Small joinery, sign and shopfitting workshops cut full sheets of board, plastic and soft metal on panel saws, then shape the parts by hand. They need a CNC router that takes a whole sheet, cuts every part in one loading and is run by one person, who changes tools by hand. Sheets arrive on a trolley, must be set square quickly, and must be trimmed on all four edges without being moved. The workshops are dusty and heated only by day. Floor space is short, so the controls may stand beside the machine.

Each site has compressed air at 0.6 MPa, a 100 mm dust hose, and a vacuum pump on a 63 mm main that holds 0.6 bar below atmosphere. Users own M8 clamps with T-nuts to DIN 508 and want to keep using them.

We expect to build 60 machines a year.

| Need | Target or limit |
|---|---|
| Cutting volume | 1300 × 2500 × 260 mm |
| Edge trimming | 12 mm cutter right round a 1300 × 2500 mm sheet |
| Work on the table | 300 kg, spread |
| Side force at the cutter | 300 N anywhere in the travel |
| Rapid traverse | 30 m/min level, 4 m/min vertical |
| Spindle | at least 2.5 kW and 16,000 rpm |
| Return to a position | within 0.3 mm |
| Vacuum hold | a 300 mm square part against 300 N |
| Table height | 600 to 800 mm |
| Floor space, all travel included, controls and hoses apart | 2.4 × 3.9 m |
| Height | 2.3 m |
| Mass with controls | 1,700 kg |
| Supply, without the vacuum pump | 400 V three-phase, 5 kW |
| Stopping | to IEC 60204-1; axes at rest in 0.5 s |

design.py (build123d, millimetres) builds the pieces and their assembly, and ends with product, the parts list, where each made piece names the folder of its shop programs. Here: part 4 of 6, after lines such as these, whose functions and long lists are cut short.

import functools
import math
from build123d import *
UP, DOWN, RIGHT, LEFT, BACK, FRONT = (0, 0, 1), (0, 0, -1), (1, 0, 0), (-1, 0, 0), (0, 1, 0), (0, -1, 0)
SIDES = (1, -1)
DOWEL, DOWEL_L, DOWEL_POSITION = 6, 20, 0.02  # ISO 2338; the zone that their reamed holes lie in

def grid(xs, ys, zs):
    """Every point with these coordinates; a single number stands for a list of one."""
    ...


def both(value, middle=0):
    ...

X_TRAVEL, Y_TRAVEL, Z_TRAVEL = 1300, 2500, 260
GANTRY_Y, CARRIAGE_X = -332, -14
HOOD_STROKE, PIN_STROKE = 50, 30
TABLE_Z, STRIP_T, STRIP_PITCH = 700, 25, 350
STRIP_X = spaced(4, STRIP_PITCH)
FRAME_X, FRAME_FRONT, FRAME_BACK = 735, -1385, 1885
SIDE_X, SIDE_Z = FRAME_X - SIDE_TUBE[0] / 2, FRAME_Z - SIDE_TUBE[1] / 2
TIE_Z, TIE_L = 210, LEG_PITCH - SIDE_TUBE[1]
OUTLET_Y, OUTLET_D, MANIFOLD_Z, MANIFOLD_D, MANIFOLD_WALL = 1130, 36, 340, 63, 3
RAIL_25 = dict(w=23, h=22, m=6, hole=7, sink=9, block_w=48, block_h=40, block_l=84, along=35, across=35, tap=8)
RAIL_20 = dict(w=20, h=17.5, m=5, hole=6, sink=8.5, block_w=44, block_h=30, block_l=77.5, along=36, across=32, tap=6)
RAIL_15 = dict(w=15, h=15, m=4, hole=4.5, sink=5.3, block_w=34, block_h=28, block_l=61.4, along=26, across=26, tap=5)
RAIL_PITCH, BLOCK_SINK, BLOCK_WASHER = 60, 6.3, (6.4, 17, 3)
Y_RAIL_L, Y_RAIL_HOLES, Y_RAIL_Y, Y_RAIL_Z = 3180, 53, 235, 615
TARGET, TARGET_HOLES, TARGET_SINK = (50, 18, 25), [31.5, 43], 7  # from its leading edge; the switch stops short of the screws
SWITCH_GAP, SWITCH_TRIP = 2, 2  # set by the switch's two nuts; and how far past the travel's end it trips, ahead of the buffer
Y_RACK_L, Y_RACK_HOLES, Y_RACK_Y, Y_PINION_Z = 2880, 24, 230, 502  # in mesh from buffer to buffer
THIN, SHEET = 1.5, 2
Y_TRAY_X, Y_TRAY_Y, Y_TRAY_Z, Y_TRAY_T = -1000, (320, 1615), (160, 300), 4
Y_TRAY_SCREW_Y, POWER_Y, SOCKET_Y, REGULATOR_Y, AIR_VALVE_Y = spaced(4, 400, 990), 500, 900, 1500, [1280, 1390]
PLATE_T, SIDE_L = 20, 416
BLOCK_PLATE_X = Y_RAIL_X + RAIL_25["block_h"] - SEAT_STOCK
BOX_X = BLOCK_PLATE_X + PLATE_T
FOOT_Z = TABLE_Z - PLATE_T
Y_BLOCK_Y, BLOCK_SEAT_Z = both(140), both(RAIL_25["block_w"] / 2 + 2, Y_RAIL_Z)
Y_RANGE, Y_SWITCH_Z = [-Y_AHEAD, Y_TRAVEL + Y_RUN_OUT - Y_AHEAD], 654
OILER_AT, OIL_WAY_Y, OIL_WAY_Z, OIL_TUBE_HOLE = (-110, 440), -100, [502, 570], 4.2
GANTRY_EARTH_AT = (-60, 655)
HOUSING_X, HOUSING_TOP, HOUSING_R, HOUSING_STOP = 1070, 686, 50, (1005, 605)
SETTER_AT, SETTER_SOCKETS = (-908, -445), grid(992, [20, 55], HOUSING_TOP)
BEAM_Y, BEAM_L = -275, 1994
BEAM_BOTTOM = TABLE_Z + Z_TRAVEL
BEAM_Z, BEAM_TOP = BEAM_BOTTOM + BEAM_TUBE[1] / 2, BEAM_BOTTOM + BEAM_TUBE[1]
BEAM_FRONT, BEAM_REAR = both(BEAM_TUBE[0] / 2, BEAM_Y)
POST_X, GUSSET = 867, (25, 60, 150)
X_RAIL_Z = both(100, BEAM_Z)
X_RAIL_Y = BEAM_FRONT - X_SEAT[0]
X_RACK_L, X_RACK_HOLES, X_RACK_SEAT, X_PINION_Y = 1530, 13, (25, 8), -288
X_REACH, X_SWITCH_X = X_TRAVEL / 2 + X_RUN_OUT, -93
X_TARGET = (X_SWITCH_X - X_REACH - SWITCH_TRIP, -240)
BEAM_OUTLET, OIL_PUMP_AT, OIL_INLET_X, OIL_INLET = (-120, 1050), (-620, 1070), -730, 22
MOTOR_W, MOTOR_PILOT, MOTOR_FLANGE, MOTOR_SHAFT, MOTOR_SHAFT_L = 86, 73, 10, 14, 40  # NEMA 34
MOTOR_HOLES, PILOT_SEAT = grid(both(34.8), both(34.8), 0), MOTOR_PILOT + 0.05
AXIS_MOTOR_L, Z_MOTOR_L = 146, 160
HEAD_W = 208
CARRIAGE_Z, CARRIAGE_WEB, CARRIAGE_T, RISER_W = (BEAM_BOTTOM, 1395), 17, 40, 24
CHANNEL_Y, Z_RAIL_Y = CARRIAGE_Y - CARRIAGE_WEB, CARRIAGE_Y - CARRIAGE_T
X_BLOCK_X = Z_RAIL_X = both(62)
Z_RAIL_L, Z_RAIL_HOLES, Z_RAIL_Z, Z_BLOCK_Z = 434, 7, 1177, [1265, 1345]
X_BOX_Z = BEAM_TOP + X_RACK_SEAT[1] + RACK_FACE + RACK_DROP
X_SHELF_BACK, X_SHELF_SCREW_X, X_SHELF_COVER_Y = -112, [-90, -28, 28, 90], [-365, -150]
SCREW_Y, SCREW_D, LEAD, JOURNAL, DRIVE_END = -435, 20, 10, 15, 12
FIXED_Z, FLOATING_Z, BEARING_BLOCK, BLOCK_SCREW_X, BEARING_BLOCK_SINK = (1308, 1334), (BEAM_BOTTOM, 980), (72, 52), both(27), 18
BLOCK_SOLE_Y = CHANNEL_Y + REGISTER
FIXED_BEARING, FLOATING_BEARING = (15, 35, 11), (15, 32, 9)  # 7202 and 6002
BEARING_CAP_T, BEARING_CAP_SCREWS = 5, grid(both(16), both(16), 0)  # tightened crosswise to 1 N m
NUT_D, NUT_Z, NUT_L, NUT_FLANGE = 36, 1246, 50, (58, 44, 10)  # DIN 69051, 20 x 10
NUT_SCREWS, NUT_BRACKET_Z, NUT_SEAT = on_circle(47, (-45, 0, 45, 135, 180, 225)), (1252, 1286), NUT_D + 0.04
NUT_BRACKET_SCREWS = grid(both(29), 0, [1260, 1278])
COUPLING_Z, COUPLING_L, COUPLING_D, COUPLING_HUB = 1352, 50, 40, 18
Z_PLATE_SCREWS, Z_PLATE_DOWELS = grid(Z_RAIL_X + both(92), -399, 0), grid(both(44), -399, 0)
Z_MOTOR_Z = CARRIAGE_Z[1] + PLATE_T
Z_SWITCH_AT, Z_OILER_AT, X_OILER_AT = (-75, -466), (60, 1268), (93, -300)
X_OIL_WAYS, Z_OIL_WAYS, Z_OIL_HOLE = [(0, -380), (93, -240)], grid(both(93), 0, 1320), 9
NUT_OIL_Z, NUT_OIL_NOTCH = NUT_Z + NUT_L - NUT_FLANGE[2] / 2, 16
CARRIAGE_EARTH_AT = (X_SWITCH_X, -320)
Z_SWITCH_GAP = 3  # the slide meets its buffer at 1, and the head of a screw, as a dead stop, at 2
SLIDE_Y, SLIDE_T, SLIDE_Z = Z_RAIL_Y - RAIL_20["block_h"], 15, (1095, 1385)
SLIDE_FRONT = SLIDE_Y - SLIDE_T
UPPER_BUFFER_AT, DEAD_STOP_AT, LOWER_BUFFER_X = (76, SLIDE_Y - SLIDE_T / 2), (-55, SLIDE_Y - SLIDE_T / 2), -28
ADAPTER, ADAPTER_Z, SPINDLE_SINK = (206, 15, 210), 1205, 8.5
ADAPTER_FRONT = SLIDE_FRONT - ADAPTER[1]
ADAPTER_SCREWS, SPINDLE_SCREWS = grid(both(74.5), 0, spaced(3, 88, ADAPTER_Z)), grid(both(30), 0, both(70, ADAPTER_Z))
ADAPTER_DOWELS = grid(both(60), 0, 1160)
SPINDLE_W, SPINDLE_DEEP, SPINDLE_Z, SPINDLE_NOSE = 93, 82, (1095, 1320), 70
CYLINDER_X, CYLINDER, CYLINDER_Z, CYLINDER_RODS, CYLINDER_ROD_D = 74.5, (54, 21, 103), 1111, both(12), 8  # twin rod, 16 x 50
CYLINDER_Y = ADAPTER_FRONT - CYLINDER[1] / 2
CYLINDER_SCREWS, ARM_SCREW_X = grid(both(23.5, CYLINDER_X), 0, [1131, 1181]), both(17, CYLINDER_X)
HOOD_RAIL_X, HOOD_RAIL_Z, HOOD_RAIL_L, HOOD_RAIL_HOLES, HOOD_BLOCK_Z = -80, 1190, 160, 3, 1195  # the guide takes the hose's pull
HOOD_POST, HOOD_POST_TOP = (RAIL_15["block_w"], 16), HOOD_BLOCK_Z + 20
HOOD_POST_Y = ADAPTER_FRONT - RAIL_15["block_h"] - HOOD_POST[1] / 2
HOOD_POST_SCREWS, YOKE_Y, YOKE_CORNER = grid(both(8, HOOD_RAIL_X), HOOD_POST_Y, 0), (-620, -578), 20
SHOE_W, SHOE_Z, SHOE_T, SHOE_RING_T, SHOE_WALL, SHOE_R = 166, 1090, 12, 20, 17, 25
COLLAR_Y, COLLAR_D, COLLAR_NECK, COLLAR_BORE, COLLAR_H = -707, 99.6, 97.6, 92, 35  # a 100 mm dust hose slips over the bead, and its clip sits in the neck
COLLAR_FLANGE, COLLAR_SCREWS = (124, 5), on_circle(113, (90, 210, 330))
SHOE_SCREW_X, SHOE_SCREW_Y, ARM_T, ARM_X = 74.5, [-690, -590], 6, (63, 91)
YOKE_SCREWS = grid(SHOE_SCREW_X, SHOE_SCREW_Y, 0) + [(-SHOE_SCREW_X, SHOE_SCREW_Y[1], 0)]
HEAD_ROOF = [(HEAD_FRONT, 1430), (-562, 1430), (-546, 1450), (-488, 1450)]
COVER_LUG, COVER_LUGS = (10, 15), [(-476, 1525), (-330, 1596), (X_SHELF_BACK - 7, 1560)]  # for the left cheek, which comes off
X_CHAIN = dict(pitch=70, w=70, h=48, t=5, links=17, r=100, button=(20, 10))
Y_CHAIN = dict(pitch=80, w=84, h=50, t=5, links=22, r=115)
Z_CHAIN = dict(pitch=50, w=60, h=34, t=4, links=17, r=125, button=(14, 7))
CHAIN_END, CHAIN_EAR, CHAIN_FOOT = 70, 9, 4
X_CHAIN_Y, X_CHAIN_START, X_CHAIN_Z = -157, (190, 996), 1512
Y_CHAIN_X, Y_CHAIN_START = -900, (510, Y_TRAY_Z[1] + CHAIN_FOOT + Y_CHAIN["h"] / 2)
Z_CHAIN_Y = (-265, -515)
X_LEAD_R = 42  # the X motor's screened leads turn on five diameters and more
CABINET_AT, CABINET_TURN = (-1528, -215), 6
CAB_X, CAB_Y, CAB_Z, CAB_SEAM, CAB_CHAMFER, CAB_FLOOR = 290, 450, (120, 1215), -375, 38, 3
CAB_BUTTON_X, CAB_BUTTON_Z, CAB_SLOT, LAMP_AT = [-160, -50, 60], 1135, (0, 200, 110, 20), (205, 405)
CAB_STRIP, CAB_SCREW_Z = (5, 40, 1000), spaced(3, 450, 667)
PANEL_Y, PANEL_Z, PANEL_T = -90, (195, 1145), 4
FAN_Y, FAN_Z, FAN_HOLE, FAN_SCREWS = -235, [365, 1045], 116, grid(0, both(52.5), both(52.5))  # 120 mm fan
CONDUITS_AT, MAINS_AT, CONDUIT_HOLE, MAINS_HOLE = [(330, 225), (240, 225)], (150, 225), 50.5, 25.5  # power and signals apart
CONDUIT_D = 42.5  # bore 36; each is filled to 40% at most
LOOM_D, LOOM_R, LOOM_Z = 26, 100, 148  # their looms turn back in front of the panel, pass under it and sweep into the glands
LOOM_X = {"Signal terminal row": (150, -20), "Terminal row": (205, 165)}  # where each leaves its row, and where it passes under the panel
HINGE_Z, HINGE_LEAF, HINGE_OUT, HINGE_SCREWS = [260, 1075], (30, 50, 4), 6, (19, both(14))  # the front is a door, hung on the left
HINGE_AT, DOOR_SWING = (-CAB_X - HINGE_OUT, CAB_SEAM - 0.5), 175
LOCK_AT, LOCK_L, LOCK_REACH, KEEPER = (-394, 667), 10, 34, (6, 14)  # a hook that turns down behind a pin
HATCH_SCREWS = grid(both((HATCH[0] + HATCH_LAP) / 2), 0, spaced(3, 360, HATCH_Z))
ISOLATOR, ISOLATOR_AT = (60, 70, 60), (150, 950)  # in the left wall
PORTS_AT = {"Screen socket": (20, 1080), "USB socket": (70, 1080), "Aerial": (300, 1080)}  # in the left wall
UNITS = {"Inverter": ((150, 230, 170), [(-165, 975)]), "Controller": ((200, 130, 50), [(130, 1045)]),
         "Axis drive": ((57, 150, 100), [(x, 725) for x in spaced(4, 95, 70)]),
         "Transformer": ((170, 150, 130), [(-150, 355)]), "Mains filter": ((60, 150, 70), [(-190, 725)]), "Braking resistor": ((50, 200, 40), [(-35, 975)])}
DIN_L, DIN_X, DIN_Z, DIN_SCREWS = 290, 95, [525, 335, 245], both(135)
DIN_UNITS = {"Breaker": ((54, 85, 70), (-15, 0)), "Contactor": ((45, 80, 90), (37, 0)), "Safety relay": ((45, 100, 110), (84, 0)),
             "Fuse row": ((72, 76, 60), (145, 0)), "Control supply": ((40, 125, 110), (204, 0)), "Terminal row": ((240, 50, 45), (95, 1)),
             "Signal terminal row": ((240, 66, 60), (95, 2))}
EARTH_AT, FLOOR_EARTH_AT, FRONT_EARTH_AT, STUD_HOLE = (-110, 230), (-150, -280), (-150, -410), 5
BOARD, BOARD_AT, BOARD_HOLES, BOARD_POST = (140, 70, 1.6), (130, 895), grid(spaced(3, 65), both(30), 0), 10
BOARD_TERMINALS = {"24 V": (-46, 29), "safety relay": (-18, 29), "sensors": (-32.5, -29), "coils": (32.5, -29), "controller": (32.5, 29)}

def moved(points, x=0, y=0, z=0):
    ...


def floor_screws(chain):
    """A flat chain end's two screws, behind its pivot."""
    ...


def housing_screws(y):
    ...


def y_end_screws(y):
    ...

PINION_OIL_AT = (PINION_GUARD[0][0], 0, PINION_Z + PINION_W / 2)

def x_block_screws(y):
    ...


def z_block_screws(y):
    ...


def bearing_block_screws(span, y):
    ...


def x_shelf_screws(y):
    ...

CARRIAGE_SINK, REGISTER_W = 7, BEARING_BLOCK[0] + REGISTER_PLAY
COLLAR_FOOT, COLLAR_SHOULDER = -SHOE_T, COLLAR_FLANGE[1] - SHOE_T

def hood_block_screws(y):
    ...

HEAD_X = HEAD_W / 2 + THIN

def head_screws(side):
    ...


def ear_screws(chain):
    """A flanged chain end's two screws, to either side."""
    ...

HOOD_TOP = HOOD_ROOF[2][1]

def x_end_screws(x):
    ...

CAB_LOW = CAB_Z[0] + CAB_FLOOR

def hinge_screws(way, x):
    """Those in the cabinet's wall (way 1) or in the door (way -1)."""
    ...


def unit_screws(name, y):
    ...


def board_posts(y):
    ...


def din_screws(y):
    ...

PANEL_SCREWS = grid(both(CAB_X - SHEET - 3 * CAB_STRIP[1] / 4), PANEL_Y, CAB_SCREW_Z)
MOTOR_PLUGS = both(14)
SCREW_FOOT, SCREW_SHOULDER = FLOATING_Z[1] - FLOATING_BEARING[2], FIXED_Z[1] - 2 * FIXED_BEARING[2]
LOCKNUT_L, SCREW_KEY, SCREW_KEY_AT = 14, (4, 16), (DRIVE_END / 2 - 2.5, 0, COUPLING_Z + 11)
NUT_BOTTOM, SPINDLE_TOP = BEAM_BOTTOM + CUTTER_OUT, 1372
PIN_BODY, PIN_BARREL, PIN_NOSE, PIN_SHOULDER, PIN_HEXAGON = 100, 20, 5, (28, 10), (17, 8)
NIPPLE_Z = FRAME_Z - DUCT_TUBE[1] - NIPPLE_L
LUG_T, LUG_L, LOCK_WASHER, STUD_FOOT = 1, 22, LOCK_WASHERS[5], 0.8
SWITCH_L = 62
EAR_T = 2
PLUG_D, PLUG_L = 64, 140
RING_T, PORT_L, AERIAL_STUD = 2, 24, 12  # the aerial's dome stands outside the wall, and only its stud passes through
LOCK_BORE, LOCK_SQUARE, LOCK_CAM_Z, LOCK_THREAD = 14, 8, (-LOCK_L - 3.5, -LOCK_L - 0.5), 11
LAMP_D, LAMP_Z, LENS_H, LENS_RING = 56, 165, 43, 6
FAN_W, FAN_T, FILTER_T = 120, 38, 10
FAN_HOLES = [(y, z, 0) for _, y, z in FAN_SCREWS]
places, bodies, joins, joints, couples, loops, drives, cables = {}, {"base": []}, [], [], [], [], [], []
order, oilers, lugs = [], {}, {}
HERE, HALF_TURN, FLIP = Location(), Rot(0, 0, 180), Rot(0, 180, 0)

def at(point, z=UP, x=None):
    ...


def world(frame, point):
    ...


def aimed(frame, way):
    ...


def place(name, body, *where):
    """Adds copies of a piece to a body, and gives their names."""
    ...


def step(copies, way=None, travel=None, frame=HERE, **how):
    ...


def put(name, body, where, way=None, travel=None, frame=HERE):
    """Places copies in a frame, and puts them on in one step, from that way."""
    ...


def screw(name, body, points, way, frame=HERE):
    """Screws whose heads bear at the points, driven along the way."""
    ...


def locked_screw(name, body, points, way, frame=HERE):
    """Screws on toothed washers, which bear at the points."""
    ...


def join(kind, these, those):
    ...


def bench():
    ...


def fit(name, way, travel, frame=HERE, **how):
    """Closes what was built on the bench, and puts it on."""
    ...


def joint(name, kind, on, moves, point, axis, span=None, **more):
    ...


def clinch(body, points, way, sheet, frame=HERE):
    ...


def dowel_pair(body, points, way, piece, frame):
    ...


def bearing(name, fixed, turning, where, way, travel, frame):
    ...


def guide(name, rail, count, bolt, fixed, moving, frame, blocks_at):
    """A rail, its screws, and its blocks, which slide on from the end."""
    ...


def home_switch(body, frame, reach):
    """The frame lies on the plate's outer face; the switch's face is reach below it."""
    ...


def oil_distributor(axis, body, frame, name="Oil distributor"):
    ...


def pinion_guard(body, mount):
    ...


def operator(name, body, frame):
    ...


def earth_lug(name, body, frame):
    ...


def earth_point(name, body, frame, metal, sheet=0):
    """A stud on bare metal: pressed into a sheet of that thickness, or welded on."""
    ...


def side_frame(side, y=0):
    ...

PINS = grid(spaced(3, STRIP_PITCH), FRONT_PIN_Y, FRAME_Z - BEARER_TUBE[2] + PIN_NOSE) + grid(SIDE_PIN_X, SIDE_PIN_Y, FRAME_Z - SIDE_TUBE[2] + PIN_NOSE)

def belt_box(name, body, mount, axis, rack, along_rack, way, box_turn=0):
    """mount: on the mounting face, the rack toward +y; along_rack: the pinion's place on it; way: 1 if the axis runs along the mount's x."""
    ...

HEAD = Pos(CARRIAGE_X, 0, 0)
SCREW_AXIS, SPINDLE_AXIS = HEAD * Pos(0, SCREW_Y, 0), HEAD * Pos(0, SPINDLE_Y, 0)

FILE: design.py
def build_head():
    bench()
    dowel_pair("carriage", moved(Z_PLATE_DOWELS, z=CARRIAGE_Z[1] - DOWEL_L / 2), UP, put("Carriage plate", "carriage", HERE, frame=HEAD), HEAD)
    fit("carriage plate", FRONT, 50)
    screw("Screw M5x16", "carriage", x_block_screws(CHANNEL_Y + BLOCK_SINK), BACK, HEAD)
    mount = HEAD * at((0, X_PINION_Y, X_BOX_Z), UP, LEFT)
    bench()
    put("X shelf", "carriage", HERE, frame=HEAD)
    pinion_guard("carriage", mount)
    fit("X shelf", UP, 190)
    screw("Screw M6x25", "carriage", x_shelf_screws(CHANNEL_Y + CARRIAGE_SINK), BACK, HEAD)
    home_switch("carriage", HEAD * at((X_SWITCH_X, X_TARGET[1], X_BOX_Z), UP, BACK), X_BOX_Z - BEAM_TOP - TARGET[2] - SWITCH_GAP)
    earth_lug("carriage", "carriage", HEAD * at((*CARRIAGE_EARTH_AT, X_BOX_Z), UP, BACK))
    screw("Button screw M5x10", "carriage", [(*CARRIAGE_EARTH_AT, X_BOX_Z + LUG_T + LOCK_WASHER[2])], DOWN, HEAD)
    x_motor = belt_box("x", "carriage", mount, "x", "X rack-1", -CARRIAGE_X, -1, -90)
    oil_distributor("x", "carriage", HEAD * at((*X_OILER_AT, X_BOX_Z), UP, FRONT), "Carriage oil distributor")
    joint("x", "slide", "gantry", "carriage", (CARRIAGE_X, X_RAIL_Y, BEAM_Z), RIGHT, both(X_REACH, -CARRIAGE_X))
    for x in Z_RAIL_X:
        guide("Z", RAIL_20, Z_RAIL_HOLES, "Screw M5x20", "carriage", "slide", HEAD * at((x, Z_RAIL_Y, Z_RAIL_Z), FRONT, UP), [z - Z_RAIL_Z for z in Z_BLOCK_Z])
    bench()
    ball_screw = step(place("Ball screw", "z screw", SCREW_AXIS) + place("Ball nut", "slide", SCREW_AXIS * Pos(0, 0, NUT_Z)))
    put("Nut bracket", "slide", HERE, DOWN, 330, SCREW_AXIS)
    screw("Screw M6x20", "slide", moved(NUT_SCREWS, z=NUT_Z + NUT_L), DOWN, SCREW_AXIS)
    put("Z buffer", "slide", at((LOWER_BUFFER_X, 0, NUT_BRACKET_Z[0]), DOWN), DOWN, 8, SCREW_AXIS)
    bench()
    put("Fixed bearing block", "carriage", HERE, frame=SCREW_AXIS)
    for k in (0, 1):
        bearing("Fixed bearing", "carriage", "z screw", Pos(0, 0, SCREW_SHOULDER + k * FIXED_BEARING[2]), UP, 30, SCREW_AXIS)
    put("Bearing cap", "carriage", Pos(0, 0, FIXED_Z[1]), UP, 10, SCREW_AXIS)
    screw("Screw M4x12", "carriage", moved(BEARING_CAP_SCREWS, z=FIXED_Z[1] + BEARING_CAP_T), DOWN, SCREW_AXIS)
    fit("fixed bearing", UP, 80)
    put("Locknut", "z screw", Pos(0, 0, FIXED_Z[1]), UP, 50, SCREW_AXIS)
    join("press", bearing("Floating bearing", "carriage", "z screw", Pos(0, 0, SCREW_FOOT), DOWN, 15, SCREW_AXIS)[1:], ball_screw[:1])
    put("Floating bearing block", "carriage", HERE, DOWN, 15, SCREW_AXIS)
    fit("ball screw", FRONT, 80)
    head_y = BLOCK_SOLE_Y - BEARING_BLOCK[1] + BEARING_BLOCK_SINK
    screw("Screw M6x45", "carriage", bearing_block_screws(FIXED_Z, head_y) + bearing_block_screws(FLOATING_Z, head_y), BACK, HEAD)
    top = HEAD * Pos(0, 0, Z_MOTOR_Z)
    bench()
    put("Z motor plate", "carriage", HERE, frame=top)
    put("Z buffer", "carriage", at((*UPPER_BUFFER_AT, -PLATE_T), DOWN), DOWN, 8, top)
    screw("Screw M8x12", "carriage", [(*DEAD_STOP_AT, -PLATE_T)], UP, top)
    home_switch("carriage", top * Pos(*Z_SWITCH_AT, 0), Z_MOTOR_Z - SLIDE_Z[1] - Z_SWITCH_GAP)
    fit("Z motor plate", UP, 30)
    screw("Screw M6x25", "carriage", moved(Z_PLATE_SCREWS, z=-CARRIAGE_SINK - 3), DOWN, top)
    z_motor = SCREW_AXIS * Pos(0, 0, Z_MOTOR_Z)
    step(place("Key 4x16", "z screw", SCREW_AXIS * Pos(SCREW_KEY_AT)), path=[[6, 0, 0], [0, -80, 0]])
    bench()  # the coupling's upper hub ends in the motor plate's bore, so it is clamped to the motor first
    motor = step(place("Z motor", "carriage", z_motor) + place("Z rotor", "z screw", z_motor))
    coupling = put("Coupling", "z screw", Pos(0, 0, COUPLING_Z), DOWN, 30, SCREW_AXIS)
    fit("Z motor", UP, 70)
    screw("Screw M6x20", "carriage", moved(MOTOR_HOLES, z=MOTOR_FLANGE), DOWN, z_motor)
    join("clamp", coupling, [ball_screw[0], motor[1]])
    joint("z", "slide", "carriage", "slide", (CARRIAGE_X, Z_RAIL_Y, sum(Z_BLOCK_Z) / 2), UP, [-Z_TRAVEL, 0])
    joint("z screw", "hinge", "carriage", "z screw", world(SCREW_AXIS, (0, 0, FIXED_Z[0])), UP)
    couples.append({"follows": "z screw", "drive": "z", "ratio": -360 / LEAD, "between": ball_screw, "unit": True})
    # 2.5 N m at 500 rpm and 4.5 N m at rest, on a lead of 10 at 90%
    drives.append({"joint": "z", "by": motor, "rated": 1400, "peak": 2500, "speed": 83, "brake": True})

    bench()
    dowel_pair("slide", moved(ADAPTER_DOWELS, 0, SLIDE_FRONT + DOWEL_L / 2), FRONT, put("Slide plate", "slide", HERE, frame=HEAD), HEAD)
    fit("slide plate", FRONT, 40)
    screw("Screw M5x14", "slide", z_block_screws(SLIDE_FRONT + BLOCK_SINK), BACK, HEAD)
    screw("Screw M6x20", "slide", moved(NUT_BRACKET_SCREWS, 0, SLIDE_FRONT + CARRIAGE_SINK), BACK, HEAD)
    bench()
    spindle = step(place("Spindle", "slide", SPINDLE_AXIS) + place("Spindle shaft", "spindle", SPINDLE_AXIS * Pos(0, 0, NUT_BOTTOM)))
    put("Spindle adapter", "slide", Pos(0, SLIDE_FRONT, 0), BACK, 20, HEAD)
    screw("Screw M8x20", "slide", moved(SPINDLE_SCREWS, 0, SLIDE_FRONT - SPINDLE_SINK), FRONT, HEAD)
    fit("spindle", FRONT, 50)
    screw("Screw M6x20", "slide", moved(ADAPTER_SCREWS, 0, ADAPTER_FRONT + CARRIAGE_SINK), BACK, HEAD)
    joint("spindle", "hinge", "slide", "spindle", world(SPINDLE_AXIS, (0, 0, SPINDLE_Z[0])), DOWN)
    drives.append({"joint": "spindle", "by": spindle, "rated": 1.6, "peak": 2.4, "speed": 18000 * 6})
    oil_distributor("z", "slide", HEAD * at((Z_OILER_AT[0], ADAPTER_FRONT, Z_OILER_AT[1]), FRONT, UP), "Slide oil distributor")
    guide("Hood", RAIL_15, HOOD_RAIL_HOLES, "Screw M4x20", "slide", "hood", HEAD * at((HOOD_RAIL_X, ADAPTER_FRONT, HOOD_RAIL_Z), FRONT, UP), [HOOD_BLOCK_Z - HOOD_RAIL_Z])
    put("Hood post", "hood", HERE, FRONT, 20, HEAD)
    screw("Screw M4x20", "hood", hood_block_screws(HOOD_POST_Y - HOOD_POST[1] / 2), BACK, HEAD)
    cylinder = HEAD * Pos(CYLINDER_X, CYLINDER_Y, CYLINDER_Z)
    pair = step(place("Hood cylinder", "slide", cylinder) + place("Hood piston", "hood", cylinder), FRONT, 120)
    screw("Screw M4x30", "slide", moved(CYLINDER_SCREWS, 0, ADAPTER_FRONT - CYLINDER[1]), BACK, HEAD)
    shoe = HEAD * Pos(0, 0, SHOE_Z)
    bench()
    put("Shoe top", "hood", HERE, frame=shoe)
    put("Hose collar", "hood", Pos(0, COLLAR_Y, 0), DOWN, 55, shoe)
    screw("Screw M4x12", "hood", moved(COLLAR_SCREWS, 0, COLLAR_Y, COLLAR_FOOT), UP, shoe)
    ring = put("Shoe ring", "hood", Pos(0, 0, -SHOE_T), DOWN, 10, shoe)
    join("press", put("Brush", "hood", Pos(0, 0, -SHOE_T - SHOE_RING_T), DOWN, 10, shoe), ring)
    put("Hood arm", "hood", HERE, UP, 10, shoe)
    screw("Button screw M5x30", "hood", moved(YOKE_SCREWS, z=ARM_T) + [(-SHOE_SCREW_X, SHOE_SCREW_Y[0], 0)], DOWN, shoe)
    fit("dust shoe", DOWN, 260)
    # The yoke's four screws are tightened last, after a full stroke: their play takes up the offset between guide and cylinder
    screw("Screw M5x20", "hood", HOOD_POST_SCREWS, UP, shoe)
    screw("Screw M4x12", "hood", grid(ARM_SCREW_X, CYLINDER_Y, 0), UP, shoe)
    joint("hood", "slide", "slide", "hood", world(cylinder, (0, 0, 0)), UP, [-HOOD_STROKE, 0])
    # 0.6 MPa on the rod side of two bores of 16, which is the side that lifts
    drives.append({"joint": "hood", "by": pair, "rated": 150, "peak": 180, "speed": 100})
    collet = put("Collet", "spindle", Pos(0, 0, NUT_BOTTOM), DOWN, 30, SPINDLE_AXIS)
    put("Collet nut", "spindle", Pos(0, 0, NUT_BOTTOM), DOWN, 25, SPINDLE_AXIS)
    join("clamp", collet, put("Cutter", "spindle", Pos(0, 0, BEAM_BOTTOM), DOWN, 40, SPINDLE_AXIS))
    return {"x": x_motor, "z": z_motor}


def fit_covers():
    for side, name in ((1, "right"), (-1, "left")):
        frame = side_frame(side, GANTRY_Y)
        bench()
        wrap = put(f"Housing wrap {name}", "gantry", HERE, frame=frame)
        front, rear = (put(piece, "gantry", Pos(0, end * (SIDE_L + SHEET) / 2, 0), (0, end, 0), 10, frame) for end, piece in ((-side, "Housing front"), (side, f"Housing rear {name}")))
        join("weld", front + rear, wrap)
        operator("Stop button", "gantry", at((side * HOUSING_STOP[0], GANTRY_Y - SIDE_L / 2 - SHEET, HOUSING_STOP[1]), FRONT))
        if side < 0:
            clinch("gantry", y_end_screws(-SIDE_L / 2), BACK, rear, frame)
            sockets = [(-x, GANTRY_Y + y, z) for x, y, z in SETTER_SOCKETS]
            put("Setter socket", "gantry", [Pos(p) for p in sockets], UP, 15)
            put("Thin nut M12", "gantry", [at(p, DOWN) for p in moved(sockets, z=-SHEET)], DOWN, 15)
        fit(f"{name} housing", RIGHT, 300, frame)
        for end in SIDES:
            locked_screw("Button screw M5x10", "gantry", housing_screws(end * (SIDE_L / 2 + SHEET)), (0, -end, 0), frame)
    bench()
    setter = put("Tool setter", "gantry", Pos(*SETTER_AT, TABLE_Z))
    magnet = put("Magnet", "gantry", Pos(*SETTER_AT, TABLE_Z), DOWN, 10)
    join("glue", magnet, setter)
    fit("tool setter", UP, 20)
    join("magnet", magnet, ["Foot plate-2"])
    bench()
    cover = put("Head cover", "slide", HERE, frame=HEAD)
    roof = put("Head cover top", "slide", HERE, UP, 30, HEAD)
    join("weld", roof, cover)
    clinch("slide", grid(ear_screws(Z_CHAIN), Z_CHAIN_Y[1], HEAD_ROOF[-1][1] - THIN), DOWN, roof, HEAD)
    fit("head cover", None, None, path=[[0, -5, 0], [0, 0, 40], [0, -200, 0]])
    bench()
    cover = put("Carriage cover", "carriage", HERE, frame=HEAD)
    clinch("carriage", grid(ear_screws(Z_CHAIN), Z_CHAIN_Y[0], HOOD_TOP - THIN), DOWN, cover, HEAD)
    cheek = put("Carriage cover right", "carriage", Pos((HEAD_W + THIN) / 2, 0, 0), RIGHT, 10, HEAD)
    clinch("carriage", x_end_screws(HEAD_W / 2), LEFT, cheek, HEAD)
    join("weld", cheek + put("Cover lug", "carriage", [Pos(-HEAD_W / 2, *p) for p in COVER_LUGS], LEFT, 15, HEAD), cover)
    fit("carriage cover", UP, 400)
    put("Carriage cover left", "carriage", Pos(-(HEAD_W + THIN) / 2, 0, 0), LEFT, 20, HEAD)
    locked_screw("Button screw M5x10", "carriage", [(-HEAD_X, *p) for p in COVER_LUGS], RIGHT, HEAD)
    for side in SIDES:
        locked_screw("Button screw M5x10", "carriage", grid(side * HEAD_X, X_SHELF_COVER_Y, X_BOX_Z - PLATE_T / 2), (-side, 0, 0), HEAD)
        locked_screw("Button screw M5x10", "slide", head_screws(side), (-side, 0, 0), HEAD)


# Each chain: its links, the bodies at its ends, its plane (x leaves the fixed end, z points into the bend),
# and the moving pivot in that plane, which its axis moves along x
CHAINS = {"y": (Y_CHAIN, "base", "gantry", Plane((Y_CHAIN_X, *Y_CHAIN_START), BACK, UP).location, (GANTRY_Y + SIDE_L / 2 + SHEET + CHAIN_END - Y_CHAIN_START[0], 2 * Y_CHAIN["r"])),
          "x": (X_CHAIN, "gantry", "carriage", Plane((X_CHAIN_START[0], X_CHAIN_Y, X_CHAIN_START[1]), RIGHT, UP).location,
                (CARRIAGE_X + HEAD_X + CHAIN_END - X_CHAIN_START[0], X_CHAIN_Z - X_CHAIN_START[1])),
          "z": (Z_CHAIN, "carriage", "slide", Plane((CARRIAGE_X, Z_CHAIN_Y[0], HOOD_TOP + CHAIN_END), UP, FRONT).location, (HEAD_ROOF[-1][1] - HOOD_TOP, 2 * Z_CHAIN["r"]))}


def chain_pivots(axis, value=0):
    """A chain runs out straight, round its bend, straight across, and round again into its moving end."""
    chain, _, _, _, (u, v) = CHAINS[axis]
    r, pitch, u = chain["r"], chain["pitch"], u + value
    run = chain["links"] * pitch / 2
    for _ in range(40):
        turn, straight = math.atan2(v - 2 * r, u - run), math.hypot(v - 2 * r, u - run)

        def point(s):
            bend = min(max(s - run, 0) / r, turn)
            along = min(max(s - run - r * turn, 0), straight)
            bend += min(max(s - run - r * turn - straight, 0) / r, math.pi - turn)
            beyond = max(s - run - r * math.pi - straight, 0)
            return min(s, run) + r * math.sin(bend) + along * math.cos(turn) - beyond, r - r * math.cos(bend) + along * math.sin(turn)

        s, pivots = 0, [(0, 0)]
        for _ in range(chain["links"]):
            s += pitch
            for _ in range(6):
                s += pitch - math.dist(point(s), pivots[-1])
            pivots.append(point(s))
        run += (s - run - r * math.pi - straight) / 2
    return pivots


def chain_headings(axis, value=0):
    pivots = chain_pivots(axis, value)
    return [math.degrees(math.atan2(max(b[1] - a[1], 0), b[0] - a[0])) for a, b in zip(pivots, pivots[1:])]


def chain_bends(axis, value=0):
    headings = chain_headings(axis, value)
    return [b - a for a, b in zip([0] + headings, headings)]


def hang_chain(axis):
    """Hangs the links one by one, and gives the way through them."""
    # A chain is bought clipped together; the lugs that keep a link from bending backward, and the combs that grip the cables at both ends, aren't drawn
    chain, fixed, moving, frame, (u, v) = CHAINS[axis]
    name, far = f"{axis.upper()} chain", frame * Pos(u, 0, v) * Rot(0, -180, 0)
    for piece, body, where, way, flanged in ((f"{name} anchor", fixed, frame, -1, axis == "z"), (f"{name} end", moving, far, 1, True)):
        put(piece, body, HERE, (-way, 0, 0) if flanged else UP, 20, where)
        if flanged:
            ears = grid(0, ear_screws(chain), 0) if axis == "z" else grid(0, 0, both(chain["h"] / 2 + CHAIN_EAR))
            screw("Screw M5x10", body, moved(ears, way * (CHAIN_END - CHAIN_FOOT)), (way, 0, 0), where)
        else:
            screw("Screw M5x12" if axis == "y" else "Screw M5x10", body, [(-way * a, b, -chain["h"] / 2) for a, b in floor_screws(chain)], DOWN, where)
    way_through, before = [(fixed, frame * Pos(-CHAIN_END / 2, 0, 0))], fixed
    bosses = [(fixed, frame)]
    for k, (pivot, heading, bend) in enumerate(zip(chain_pivots(axis), chain_headings(axis), chain_bends(axis))):
        body, link = f"{axis} chain {k + 1}", frame * Pos(pivot[0], 0, pivot[1]) * Rot(0, -heading, 0)
        step(place(f"{name} link", body, link), in_place="opened")
        joint(body, "hinge", before, body, world(link, (0, 0, 0)), aimed(frame, FRONT), [math.floor(-100 * bend) / 100, round(50 - bend)], limp=True)
        way_through.append((body, link * Pos(chain["pitch"] / 2, 0, 0)))
        bosses.append((body, link * Pos(chain["pitch"], 0, 0)))
        before = body
    loops.append({"between": [before, moving], "at": world(far, (0, 0, 0)), "axis": aimed(frame, FRONT)})
    for side in SIDES if "button" in chain else ():
        step([c for body, boss in bosses for c in place("Chain button" if axis == "x" else f"{name} button", body, boss * at((0, side * chain["w"] / 2, 0), (0, side, 0)))], in_place="opened")
    return way_through + [(moving, far * Pos(CHAIN_END - CHAIN_FOOT, 0, 0))]


CABINET = Pos(*CABINET_AT, 0) * Rot(0, 0, CABINET_TURN)
PLUG_AT = (MAINS_AT[0] - 100, CAB_Y + 260, PLUG_D / 2)


def on_panel(x, z):
    return CABINET * at((x, PANEL_Y, z), FRONT, RIGHT)


def build_cabinet():
    floor = put("Cabinet floor", "base", Pos(0, 0, CAB_Z[0]), UP, 50, CABINET)
    halves = [put("Plinth half", "base", turn, DOWN, 20, CABINET)[0] for turn in (HERE, HALF_TURN)]
    join("weld", halves, floor)
    join("weld", halves[:1], halves[1:])
    back = put("Cabinet back", "base", HERE, UP, 20, CABINET)
    top = put("Cabinet top", "base", HERE, UP, 20, CABINET)
    join("weld", back + top, floor)
    join("weld", back, top)
    t, w, _ = CAB_STRIP
    inner = CAB_X - SHEET
    for side, wall in ((1, back), (-1, top)):
        join("weld", put("Cover strip", "base", Pos(side * (inner - w / 2), PANEL_Y + PANEL_T + t / 2, CAB_SCREW_Z[1]) * Rot(0, 0, -side * 90), FRONT, 320, CABINET), wall)
    join("weld", put("Lock keeper", "base", at((inner, LOCK_AT[0] + LOCK_REACH, LOCK_AT[1]), LEFT), LEFT, 5, CABINET), back)
    clinch("base", hinge_screws(1, -inner), RIGHT, top, CABINET)
    clinch("base", moved(HATCH_SCREWS, 0, CAB_Y - SHEET), FRONT, back, CABINET)
    earth_point("floor", "base", CABINET * Pos(*FLOOR_EARTH_AT, CAB_LOW), floor, CAB_FLOOR)
    for name, point, out in [("Conduit gland", (CAB_X, *p), RIGHT) for p in CONDUITS_AT] + [("Mains gland", (MAINS_AT[0], CAB_Y, MAINS_AT[1]), BACK)]:
        frame = CABINET * at(point, out)
        put(name, "base", HERE, UP, 15, frame)
        put(f"{name} nut", "base", at((0, 0, -SHEET), DOWN), DOWN, 15, frame)
    through_the_front = [aimed(CABINET, (100, 0, 0)), aimed(CABINET, (0, -2 * CAB_Y, 0))]
    frame = CABINET * at((-CAB_X, *ISOLATOR_AT), LEFT, BACK)
    put("Yellow ring", "base", HERE, UP, 10, frame)
    put("Main isolator", "base", HERE, UP, 25, frame)
    step(place("Isolator block", "base", frame * at((0, 0, -SHEET), DOWN)), path=through_the_front)
    for name, point in PORTS_AT.items():
        frame = CABINET * at((-CAB_X, *point), LEFT, BACK)
        put(name, "base", HERE, UP, PORT_L + 1, frame)
        step(place("Ring nut M22", "base", frame * at((0, 0, -SHEET), DOWN)), path=through_the_front)
    lamp = CABINET * Pos(*LAMP_AT, CAB_Z[1])
    stack, z = place("Lamp base", "base", lamp), LAMP_Z
    for name in ("Green lens", "Lens ring", "Amber lens", "Lens ring", "Red lens", "Lamp cap"):
        stack += place(name, "base", lamp * Pos(0, 0, z))
        z += LENS_RING if name == "Lens ring" else LENS_H
    step(stack, UP, 20)
    put("Lamp nut", "base", at((0, 0, -SHEET), DOWN), DOWN, 15, lamp)
    bench()
    earth_point("panel", "base", on_panel(*EARTH_AT), put("Mounting panel", "base", HERE, frame=CABINET), PANEL_T)
    for name, (_, spots) in UNITS.items():
        put(name, "base", [on_panel(*spot) for spot in spots], aimed(CABINET, FRONT), 20)
        locked_screw("Button screw M4x8", "base", unit_screws(name, PANEL_Y - EAR_T), BACK, CABINET)
    rails = put("DIN rail", "base", [on_panel(DIN_X, z) for z in DIN_Z], aimed(CABINET, FRONT), 20)
    locked_screw("Button screw M4x8", "base", din_screws(PANEL_Y - 1), BACK, CABINET)
    for name, (size, (x, row)) in DIN_UNITS.items():
        join("clamp", put(name, "base", HERE, RIGHT, DIN_X + DIN_L / 2 - x + size[0], on_panel(x, DIN_Z[row])), [rails[row]])
    put("Board post", "base", [at(p, FRONT) for p in board_posts(PANEL_Y)], FRONT, 8, CABINET)
    put("Interface board", "base", Pos(0, 0, BOARD_POST), UP, 20, on_panel(*BOARD_AT))
    screw("Button screw M3x6", "base", board_posts(PANEL_Y - BOARD_POST - BOARD[2]), BACK, CABINET)
    fit("panel", FRONT, 330, CABINET)
    locked_screw("Button screw M5x10", "base", PANEL_SCREWS, BACK, CABINET)
    for z in FAN_Z:
        frame = CABINET * at((-CAB_X, FAN_Y, z), LEFT, UP)
        step(place("Fan", "base", frame * at((0, 0, -SHEET), DOWN, RIGHT)), path=[aimed(CABINET, (CAB_STRIP[0] + 2, 0, 0)), aimed(CABINET, (0, -250, 0))])
        put("Fan filter", "base", HERE, UP, 20, frame)
        screw("Screw M4x20", "base", moved(FAN_HOLES, z=FILTER_T), DOWN, frame)
    put("Cabinet hatch", "base", Pos(0, CAB_Y, 0), BACK, 20, CABINET)
    locked_screw("Button screw M5x10", "base", moved(HATCH_SCREWS, 0, CAB_Y + SHEET), FRONT, CABINET)
    hang_door()
    put("Mains plug", "base", at(PLUG_AT, BACK), UP, 80, CABINET)


def hang_door():
    bench()
    front = put("Cabinet front", "door", HERE, frame=CABINET)
    sill = put("Cabinet front sill", "door", Pos(0, 0, CAB_LOW), BACK, 90, CABINET)
    join("weld", sill + put("Cabinet front lid", "door", Pos(0, 0, CAB_Z[1] - SHEET), BACK, 90, CABINET), front)
    clinch("door", hinge_screws(-1, SHEET - CAB_X), RIGHT, front, CABINET)
    earth_point("front", "door", CABINET * Pos(*FRONT_EARTH_AT, CAB_LOW + SHEET), sill, SHEET)
    for name, x in zip(("Stop button", "Start button", "Key switch"), CAB_BUTTON_X):
        operator(name, "door", CABINET * at((x, -CAB_Y, CAB_BUTTON_Z), FRONT))
    lock = CABINET * at((CAB_X, *LOCK_AT), RIGHT, BACK)
    barrel = step(place("Lock housing", "door", lock) + place("Lock core", "door lock", lock), UP, 20, lock)
    put("Ring nut M22", "door", at((0, 0, -SHEET), DOWN, BACK), DOWN, 20, lock)
    put("Lock cam", "door lock", HERE, DOWN, 10, lock)
    screw("Button screw M5x10", "door lock", [(0, 0, LOCK_CAM_Z[0])], UP, lock)
    for z in HINGE_Z:
        hinge = CABINET * Pos(*HINGE_AT, z)
        step(place("Cabinet hinge leaf", "base", hinge) + place("Door hinge leaf", "door", hinge), LEFT, 20, CABINET)
    screw("Button screw M5x10", "door", hinge_screws(-1, -CAB_X - HINGE_LEAF[2]), RIGHT, CABINET)
    fit("door", None, None, path=[[0, 0, 12], aimed(CABINET, (0, -100, 0))])
    screw("Button screw M5x10", "base", hinge_screws(1, -CAB_X - HINGE_LEAF[2]), RIGHT, CABINET)
    joint("door", "hinge", "base", "door", world(CABINET, (*HINGE_AT, HINGE_Z[0])), DOWN, [0, DOOR_SWING], after={"door lock": 90}, holds_by="hand")
    joint("door lock", "hinge", "door", "door lock", world(lock, (0, 0, 0)), aimed(lock, UP), [0, 90], holds_by=barrel)

def make_show():
    pins = [f"pin {k + 1}" for k in range(len(PINS))]
    show = [{"move": dict.fromkeys(pins, PIN_STROKE), "seconds": 0.3}, {"move": {**dict.fromkeys(pins, 0), "hood": -HOOD_STROKE}, "seconds": 0.3}]
    rest, turns = {axis: chain_bends(axis) for axis in "xyz"}, 0
    corners = [(0, 0, 0), (-340, -420, 0), (-340, -420, -245), (360, -420, -245), (360, 280, -245), (-340, 280, -245), (-340, 280, 0), (0, 0, 0)]
    for a, b in zip(corners, corners[1:]):
        count = math.ceil(max(abs(q - p) for p, q in zip(a, b)) / 70)
        for k in range(1, count + 1):
            turns += 1
            move = {"spindle": 150 * turns}
            for axis, p, q in zip("xyz", a, b):
                if p != q:
                    move[axis] = round(p + (q - p) * k / count, 3)
                    move.update({f"{axis} chain {n + 1}": round(bend - rest[axis][n], 5) for n, bend in enumerate(chain_bends(axis, move[axis]))})
            show.append({"move": move, "seconds": 0.13, "steady": True})
    return show + [{"move": {"hood": 0}, "seconds": 0.3}]


def wire(d, finish, *through):
    cables.append({"d": d, "finish": finish, "through": [[body, [round(v, 1) for v in point], list(way)] for body, point, way in through]})


def in_lane(way, lane):
    """The points of one cable along a way of frames: x along it, the lane across y and z."""
    return [(body, world(frame, (0, *lane)), aimed(frame, RIGHT)) for body, frame in way]


def pass_at(body, point, along, wide):
    return body, Plane(point, along, Vector(along).cross(Vector(wide))).location


def arc_way(start, way, end, steps=4):
    """Points and directions along the arc that leaves start that way and reaches end."""
    arc = Edge.make_tangent_arc(start, way, end)
    return [(tuple(arc.position_at(k / steps)), [round(v, 4) for v in arc.tangent_at(k / steps)]) for k in range(steps + 1)]


def lay_cables(chain_ways, motors):
    g, c = "gantry", "carriage"
    post = lambda side, z: (side * POST_X, BEAM_Y, z)
    power, signal = ([pass_at("base", (-FRAME_X - 39, y - 45, TIE_Z), FRONT, LEFT)] for y in (POWER_Y, SOCKET_Y))
    signal.append(pass_at("base", (-850, 700, 262), FRONT, LEFT))
    to_housing = [pass_at("base", (Y_CHAIN_X + 20, Y_TRAY_Y[0] - 60, 265), UP, LEFT),
                  pass_at("base", (Y_CHAIN_X, Y_TRAY_Y[0] + 20, Y_CHAIN_START[1]), BACK, LEFT), *chain_ways["y"],
                  pass_at(g, (Y_CHAIN_X, GANTRY_Y + 125, 610), (0, -0.6, 0.8), LEFT)]
    to_beam = to_housing + [pass_at(g, post(-1, TABLE_Z), UP, LEFT), pass_at(g, post(-1, BEAM_BOTTOM + 20), UP, LEFT), pass_at(g, (-POST_X + 90, BEAM_Y, BEAM_Z), RIGHT, UP)]
    to_right = to_beam + [pass_at(g, (POST_X - 90, BEAM_Y, BEAM_Z), RIGHT, UP), pass_at(g, post(1, BEAM_BOTTOM + 20), DOWN, RIGHT), pass_at(g, post(1, FOOT_Z), DOWN, RIGHT)]
    x, z = BEAM_OUTLET
    to_carriage = to_beam + [pass_at(g, (x - 80, BEAM_Y - 15, z), RIGHT, UP), pass_at(g, (x, BEAM_REAR - 4, z), BACK, UP),
                             pass_at(g, (x + 65, X_CHAIN_Y + 15, z), RIGHT, UP), *chain_ways["x"]]
    to_slide = to_carriage + [pass_at(c, (CARRIAGE_X + 45, -200, 1525), (-0.5, -0.85, 0.15), UP), pass_at(c, (CARRIAGE_X, Z_CHAIN_Y[0], HOOD_TOP - 15), UP, RIGHT), *chain_ways["z"]]

    def motor_leads(way, body, frame, length, lanes, via=(), loop=0):
        """With loop, the leads pass over the motor's cap and turn back into its sockets on that radius."""
        for (d, finish, start), x, lane in zip(((8, "orange rubber", power), (6, "grey rubber", signal)), MOTOR_PLUGS, lanes):
            socket = (x, 52, length - 14)
            last = arc_way(moved([socket], z=2 * loop)[0], BACK, socket) if loop else [(socket, FRONT)]
            wire(d, finish, *in_lane(start + way, lane), *[(body, Vector(p) + Vector(x, 0, 0), w) for p, w in via], *[(body, world(frame, p), aimed(frame, w)) for p, w in last])

    wire(11, "#b8402c rubber", *in_lane(power + to_slide, (5, 0)), ("slide", world(SPINDLE_AXIS, (0, 0, SPINDLE_TOP + 20)), DOWN))
    motor_leads(to_housing, g, motors["left"], AXIS_MOTOR_L, [(24, 11), (24, 0)], [((-950, GANTRY_Y + 15, 645), (-0.5, -0.85, 0))])
    motor_leads(to_right, g, motors["right"], AXIS_MOTOR_L, [(-24, 11), (-24, 0)])
    motor_leads(to_carriage, c, motors["x"], AXIS_MOTOR_L, [(-14, -11), (-5, -11)], loop=X_LEAD_R)
    motor_leads(to_carriage, c, motors["z"], Z_MOTOR_L, [(5, 11), (14, 11)], [((CARRIAGE_X + 55, -290, 1530), FRONT)])
    wire(5, "black rubber", *in_lane(signal + to_carriage, (14, 0)), (c, (CARRIAGE_X + 80, -300, 1520), FRONT), (c, world(motors["z"], (38, 0, Z_MOTOR_L - 14)), LEFT))  # brake
    thin = "grey rubber"
    wire(4, thin, *in_lane(signal + to_carriage, (-14, 11)), (c, (CARRIAGE_X - 40, -200, 1515), LEFT), (c, (CARRIAGE_X + X_SWITCH_X, X_TARGET[1], BEAM_TOP + TARGET[2] + SWITCH_GAP + SWITCH_L), DOWN))
    wire(4, thin, *in_lane(signal + to_carriage, (-5, 11)), (c, (CARRIAGE_X - 70, -340, 1510), FRONT), (c, world(HEAD, (*Z_SWITCH_AT, SLIDE_Z[1] + Z_SWITCH_GAP + SWITCH_L)), DOWN))
    for side, way, lane in ((-1, to_housing, 24), (1, to_right, -24)):
        wire(4, thin, *in_lane(signal + way, (lane, -11)), (g, (side * (FRAME_X + TARGET[2] + SWITCH_GAP + SWITCH_L), GANTRY_Y, Y_SWITCH_Z), (-side, 0, 0)))
    buttons = {side: (side * HOUSING_STOP[0], GANTRY_Y - SIDE_L / 2 + 48, HOUSING_STOP[1]) for side in SIDES}
    wire(5, "yellow rubber", *in_lane(signal + to_housing, (5, -11)), (g, (-960, GANTRY_Y - 40, 630), FRONT), (g, buttons[-1], FRONT))
    wire(5, "yellow rubber", *in_lane(signal + to_right, (14, -11)), (g, (930, GANTRY_Y - 30, 625), FRONT), (g, buttons[1], FRONT))
    first, second = [(-x, GANTRY_Y + y, z) for x, y, z in SETTER_SOCKETS]
    wire(4, thin, *in_lane(signal + to_housing, (-14, 0)), (g, moved([first], z=-12)[0], UP))
    wire(4, thin, *in_lane(signal + to_housing, (-14, 5)), (g, moved([second], z=-12)[0], UP))
    wire(4, "black rubber", (g, (SETTER_AT[0] - 41, SETTER_AT[1], TABLE_Z + 5), LEFT), (g, (-1078, -450, 660), DOWN), (g, (-1078, -390, 470), BACK),
         (g, (-1078, -330, 660), UP), (g, (-1030, -315, 735), RIGHT), (g, moved([first], z=16)[0], DOWN))  # long enough to set it on the table
    hole = (OIL_INLET_X, BEAM_REAR, OIL_PUMP_AT[1])
    pump = (OIL_PUMP_AT[0] - 58, BEAM_REAR + 40, OIL_PUMP_AT[1] + 40)
    wire(5, "black rubber", *in_lane(signal + to_beam[:-1], (-14, -5)), (g, moved([hole], z=5)[0], BACK), (g, pump, RIGHT))

    # Air at 0.6 MPa: regulator, valves, then the hood's cylinder through all three chains, and the pins from below
    air, wall = "blue plastic", -FRAME_X - 30
    for y in AIR_VALVE_Y:
        wire(6, air, ("base", (wall, REGULATOR_Y, TIE_Z - 35), DOWN), ("base", (wall, (REGULATOR_Y + y) / 2, 120), FRONT), ("base", (wall, y, TIE_Z - 20), UP))
    for side, rod in zip(SIDES, CYLINDER_RODS):
        wire(6, air, ("base", (wall - 5, AIR_VALVE_Y[0] + 8 * side, TIE_Z - 20), DOWN), ("base", (wall - 40, 1150, 150 + 4 * side), FRONT), ("base", (wall - 90, 420, 150 + 4 * side), FRONT),
             *in_lane(to_slide, (-5, 3 * side)), ("slide", (CARRIAGE_X + 50, -530 + 4 * side, 1408), RIGHT), ("slide", world(HEAD, (CYLINDER_X + rod, CYLINDER_Y - 60, 1300)), DOWN),
             ("slide", world(HEAD, (CYLINDER_X + rod, CYLINDER_Y - CYLINDER[1] / 2, CYLINDER_Z + CYLINDER[2] / 2 + 3 * rod)), BACK))
    for k, (x, y, z) in enumerate(PINS):
        wire(6, air, ("base", (wall - 5, AIR_VALVE_Y[1] - 14 + 7 * k, TIE_Z - 20), DOWN), ("base", (-690, AIR_VALVE_Y[1] - 40 + 7 * k, 125), RIGHT), ("base", (-622, 1150, 300 + 7 * k), FRONT),
             ("base", (-622, y + 200, 330 + 7 * k), FRONT), ("base", (x, y, SIDE_Z - 115), UP), ("base", (x, y, z - PIN_BODY), UP))
    for k, x in enumerate(STRIP_X):
        wire(5, "black rubber", ("base", (-FRAME_X - 30, SOCKET_Y + 6 * k, TIE_Z - 32), DOWN), ("base", (-690, SOCKET_Y + 60 + 6 * k, 130), RIGHT),
             ("base", (x - 60, OUTLET_Y - 60, 260), BACK), ("base", (x - 30, OUTLET_Y + 140, 400), UP), ("base", (x, OUTLET_Y + 95, NIPPLE_Z - 40), FRONT))
    for k, (y, out) in enumerate(zip(AIR_VALVE_Y + [REGULATOR_Y], (4, 4, 24))):
        wire(5, "black rubber", ("base", (wall - 10, SOCKET_Y + 45, TIE_Z + 6 * k), BACK), ("base", (wall - 55, y - 120, TIE_Z + 6 * k), BACK), ("base", (wall - out, y, TIE_Z), RIGHT))
    wire(4, "green rubber", ("base", (wall + 10, POWER_Y - 45, TIE_Z - 20), FRONT), ("base", (wall, Y_TRAY_Y[0] + 10, TIE_Z - 5), FRONT), lugs["frame"])  # clear of the tray's edge
    wire(4, "green rubber", ("base", (wall + 10, POWER_Y + 45, TIE_Z - 20), BACK), lugs["tray"])
    wire(4, "green rubber", *in_lane(power + to_housing, (0, 17)), (g, (-840, GANTRY_Y - GANTRY_EARTH_AT[0], 600), RIGHT), lugs["gantry"])
    wire(4, "green rubber", *in_lane(power + to_carriage, (-6, 17)), (c, (CARRIAGE_X - 50, -215, 1510), LEFT), *[(c, (CARRIAGE_X + X_SWITCH_X, -270, z), DOWN) for z in (1440, 1310)], lugs["carriage"])

    # Oil, 4 mm tube: from the pump to a distributor on each side, through the X chain to the carriage's, and on through the Z chain to the slide's;
    # from these into every main guide block and the ball nut, and on to the pinions
    oil = "clear"

    def port(axis, k, way=UP):
        body, frame = oilers[axis][k]
        return body, world(frame, (0, 0, 0)), aimed(frame, way)

    def oil_line(axis, k, frame, *through):
        wire(4, oil, port(axis, k), *[(oilers[axis][k][0], world(frame, point), aimed(frame, way)) for point, way in through])

    for side in SIDES:
        wire(4, oil, (g, moved([pump], z=-10)[0], LEFT), (g, moved([hole], 5 * side, 0, -4)[0], FRONT), (g, (hole[0] + side * 60, BEAM_Y, BEAM_Z - 40), (side, 0, 0)),
             *[(g, (POST_X - 70, BEAM_Y, BEAM_Z - 40), RIGHT)] * (side > 0), (g, post(side, BEAM_BOTTOM), DOWN), (g, post(side, FOOT_Z), DOWN), (g, (side * 900, GANTRY_Y + side * OILER_AT[0], 600), DOWN),
             port(side, 0, DOWN))
        frame, inner = side_frame(side, GANTRY_Y), BLOCK_PLATE_X - 9
        oil_line(side, 3, frame, ((BOX_X, OIL_WAY_Y, OIL_WAY_Z[0]), LEFT), ((BLOCK_PLATE_X, OIL_WAY_Y, OIL_WAY_Z[0]), LEFT), ((BOX_X + PINION_OIL_AT[2], PINION_OIL_AT[0], Y_PINION_Z), BACK))
        for k, end in enumerate(SIDES):
            z = OIL_WAY_Z[1] - 2.2 * end
            oil_line(side, k + 1, frame, ((BOX_X + 60, OIL_WAY_Y - 5, z - 50), UP), ((BOX_X, OIL_WAY_Y, z), LEFT), ((BLOCK_PLATE_X, OIL_WAY_Y, z), LEFT), ((inner - 12, OIL_WAY_Y + 30, z), BACK),
                     ((inner, end * (Y_BLOCK_Y[1] - RAIL_25["block_l"] / 2), Y_RAIL_Z), (0, end, 0)))
    wire(4, oil, (g, (OIL_PUMP_AT[0] + 58, BEAM_REAR + 40, OIL_PUMP_AT[1] + 40), RIGHT), (g, (-120, X_CHAIN_Y, 1115), RIGHT), *in_lane(chain_ways["x"], (20, -11)),
         (c, (CARRIAGE_X + 70, -220, 1480), (0, -0.7, -0.7)), port("x", 0, DOWN))
    (u, v), to_pinion = X_OIL_WAYS
    oil_line("x", 1, HEAD, ((*to_pinion, X_BOX_Z), DOWN), ((*to_pinion, X_BOX_Z - PLATE_T), DOWN), ((-PINION_OIL_AT[0], X_PINION_Y, X_BOX_Z + PINION_OIL_AT[2]), LEFT))
    for k, (side, level) in enumerate((a, b) for a in SIDES for b in SIDES):
        x, y, z = u + 2.2 * side, v + 2.2 * level, X_RAIL_Z[level > 0]
        oil_line("x", k + 2, HEAD, ((60, y, 1345 + 2.2 * side), LEFT), ((x, y, X_BOX_Z), DOWN), ((x, y, X_BOX_Z - PLATE_T), DOWN), ((x, y - 4, z + 35), DOWN),
                 ((side * (X_BLOCK_X[1] - RAIL_20["block_l"] / 2), v - 4, z), (side, 0, 0)))
    wire(4, oil, port("x", 6), (c, (CARRIAGE_X + 60, -300, 1480), UP), *in_lane(to_slide[len(to_carriage) + 1:], (15, 0)),
         ("slide", world(HEAD, (Z_OILER_AT[0], -545, 1400)), DOWN), port("z", 5, DOWN))
    over_adapter = lambda k: [((Z_OILER_AT[0], -552 + 4.4 * k, 1310), UP), ((50, -500, 1350 - 4.4 * k), (-0.5, 0.85, 0)), ((25, SLIDE_FRONT - 11, 1350 - 4.4 * k), LEFT)]
    for k, ((x, _, z), level) in enumerate((a, b) for a in Z_OIL_WAYS[::-1] for b in SIDES):
        side, cap_z = math.copysign(1, x), Z_BLOCK_Z[level > 0] + level * (RAIL_20["block_l"] / 2 - 7)
        way = [((x - 15, -535, 1285 + 5 * level), UP)] if side > 0 else over_adapter(k) + [((x + 25, SLIDE_FRONT - 13, z + 2.2 * level), LEFT)]
        oil_line("z", k, HEAD, *way, *[((x, y, z + 2.2 * level), BACK) for y in (SLIDE_FRONT, SLIDE_Y)], ((x + 5 * side, SLIDE_Y + 15, z + 30 * level), (0, 0, level)),
                 ((side * (Z_RAIL_X[1] + RAIL_20["block_w"] / 2), SLIDE_Y + 15, cap_z), (-side, 0, 0)))
    oil_line("z", 4, HEAD, *over_adapter(4), ((0, SLIDE_FRONT - 12, NUT_OIL_Z + 14), DOWN), *[((0, y, NUT_OIL_Z), BACK) for y in (SLIDE_FRONT, SCREW_Y - NUT_FLANGE[1] / 2)])

    # The two conduits from the cabinet, and the cabinet's own wiring
    inside = lambda point, way: ("base", world(CABINET, point), aimed(CABINET, way))
    wire(CONDUIT_D, "black plastic", inside((CAB_X + 30, *CONDUITS_AT[0]), RIGHT), ("base", (-1060, -60, 120), (0.3, -0.95, 0)), ("base", (-920, -320, 110), RIGHT),
         ("base", (-830, -60, 110), BACK), ("base", (-990, 400, 130), BACK), ("base", (-FRAME_X - 68, SOCKET_Y, TIE_Z), RIGHT))
    wire(CONDUIT_D, "black plastic", inside((CAB_X + 30, *CONDUITS_AT[1]), RIGHT), ("base", (-1085, -90, 70), (0.3, -0.95, 0)), ("base", (-920, -320, 60), RIGHT),
         ("base", (-810, -60, 55), BACK), ("base", (-935, 340, 100), BACK), ("base", (-FRAME_X - 68, POWER_Y, TIE_Z), RIGHT))
    ends = {name: [(x, z - h / 2 + 14, d) for x, z in spots] for name, ((_, h, d), spots) in UNITS.items()}
    ends.update({name: [(x, DIN_Z[row] - 3 * h / 8, 0.7 * d)] for name, ((_, h, d), (x, row)) in DIN_UNITS.items()})
    ends["Board"] = [(BOARD_AT[0] + u, BOARD_AT[1] + v, BOARD_POST + BOARD[2]) for u, v in BOARD_TERMINALS.values()]
    ends["Earth"] = [(EARTH_AT[0] + LUG_L - 5, EARTH_AT[1], 5)]

    def terminal(name, k, way, shift=0):
        x, z, d = ends[name][k]
        return inside((x + shift, PANEL_Y - d, z), way)

    def link(d, finish, a, b, k=0):
        (x0, z0, _), (x1, z1, _) = ends[a][0], ends[b][k]
        across_panel = Vector(x1 - x0, 0, z1 - z0).normalized()
        wire(d, finish, terminal(a, 0, FRONT), inside(((x0 + x1) / 2, PANEL_Y - 205, (z0 + z1) / 2), across_panel), terminal(b, k, BACK))

    under = lambda x, way: [inside((x, PANEL_Y - 70, PANEL_Z[0] - 35), way), inside((x, PANEL_Y + 60, PANEL_Z[0] - 35), way)][::way[1]]
    isolator = lambda end: (50 - CAB_X, ISOLATOR_AT[0], ISOLATOR_AT[1] + end * ISOLATOR[1] / 2)
    wire(14, "black rubber", inside(PLUG_AT, FRONT), inside((MAINS_AT[0], CAB_Y + 30, MAINS_AT[1]), FRONT), inside((MAINS_AT[0], CAB_Y - 40, MAINS_AT[1]), FRONT),
         inside((-180, 300, 600), UP), inside((-230, 230, 1040), FRONT), inside(isolator(1), DOWN))
    wire(14, "black rubber", inside(isolator(-1), DOWN), inside((-200, 120, 300), DOWN), *under(-60, FRONT), inside((-50, PANEL_Y - 130, 240), UP), terminal("Terminal row", 0, BACK, -95))
    for a in ("Mains filter", "Terminal row"):
        link(4, "green rubber", a, "Earth")
    wire(4, "green rubber", terminal("Terminal row", 0, FRONT, -70), inside((-20, FLOOR_EARTH_AT[1], 220), DOWN), inside((-80, FLOOR_EARTH_AT[1], 138), (-0.9, 0, -0.4)), lugs["floor"])
    on_door = lambda point, way: ("door", *inside(point, way)[1:])
    # The door's leads run up and down the hinge side, where they twist as it opens
    wire(4, "green rubber", terminal("Terminal row", 0, FRONT, -60), inside((-255, -340, 500), UP), inside((-265, -370, 620), FRONT), on_door((-255, -400, 300), DOWN),
         on_door((-200, -425, 160), RIGHT), on_door((-70, -420, 145), (0, 0.7, -0.7)), lugs["front"])
    for a, b in (("Terminal row", "Breaker"), ("Breaker", "Mains filter"), ("Mains filter", "Contactor"), ("Mains filter", "Control supply"), ("Contactor", "Inverter"), ("Contactor", "Fuse row"),
                 ("Fuse row", "Transformer"), ("Inverter", "Terminal row"), ("Inverter", "Braking resistor")):
        link(9, "black rubber", a, b)
    link(9, "red rubber", "Transformer", "Fuse row")
    for k in range(4):
        link(6, "red rubber", "Fuse row", "Axis drive", k)
        link(5, thin, "Controller", "Axis drive", k)
        link(8, "orange rubber", "Terminal row", "Axis drive", k)
        link(6, thin, "Signal terminal row", "Axis drive", k)  # encoder
        link(4, "yellow rubber", "Safety relay", "Axis drive", k)
    for a, b in (("Control supply", "Controller"), ("Control supply", "Safety relay"), ("Controller", "Inverter"), ("Controller", "Signal terminal row")):
        link(5, "blue rubber", a, b)
    for b in ("Contactor", "Controller", "Inverter", "Signal terminal row"):
        link(5, "yellow rubber", "Safety relay", b)
    for k, a in enumerate(("Control supply", "Safety relay", "Signal terminal row", "Signal terminal row", "Controller")):
        link(5, "blue rubber", a, "Board", k)
    for (name, (x, lane)), (y, z) in zip(LOOM_X.items(), CONDUITS_AT):
        _, row_z, out = ends[name][0]
        way = arc_way((x, PANEL_Y - out, row_z), FRONT, (lane, PANEL_Y - out, LOOM_Z), 6) + [((lane, PANEL_Y + LOOM_D, LOOM_Z), BACK)]
        way += arc_way((lane, y - LOOM_R, z), BACK, (lane + LOOM_R, y, z), 3) + [((CAB_X + 30, y, z), RIGHT)]
        wire(LOOM_D, "black plastic", *[inside(*p) for p in way])
    for k, x in enumerate(CAB_BUTTON_X):
        wire(5, "yellow rubber", on_door((x, 50 - CAB_Y, CAB_BUTTON_Z), BACK), on_door((-245 + 6 * k, -400, 1000), DOWN), inside((-255 + 6 * k, -345, 700), DOWN), terminal("Safety relay", 0, BACK))
    for k, (point, length) in enumerate(zip(PORTS_AT.values(), (PORT_L, PORT_L, AERIAL_STUD))):
        wire(5, thin, inside((length - CAB_X, *point), RIGHT), inside((40 + 20 * k, PANEL_Y, PANEL_Z[1] + 35), FRONT), inside((40 + 20 * k, PANEL_Y - 90, PANEL_Z[1] - 50), DOWN),
             terminal("Controller", 0, BACK, 20 * k - 70))
    wire(6, thin, inside((*LAMP_AT, CAB_Z[1] - 14), DOWN), inside((LAMP_AT[0], PANEL_Y, PANEL_Z[1] + 35), FRONT), inside((LAMP_AT[0], PANEL_Y - 90, PANEL_Z[1] - 50), DOWN), terminal("Controller", 0, BACK, 60))
    for z in FAN_Z:
        wire(4, "red rubber", inside((SHEET + FAN_T / 2 - CAB_X, FAN_Y - FAN_W / 2, z), FRONT), inside((-60, -320, (z + DIN_Z[0]) / 2), RIGHT), terminal("Control supply", 0, BACK))


STEEL, SHEET_STEEL, ALUMINIUM, ACETAL, DARK = "mild steel S235", "steel DC01", "aluminium 6061-T6", "acetal (POM)", "#484b51 paint"
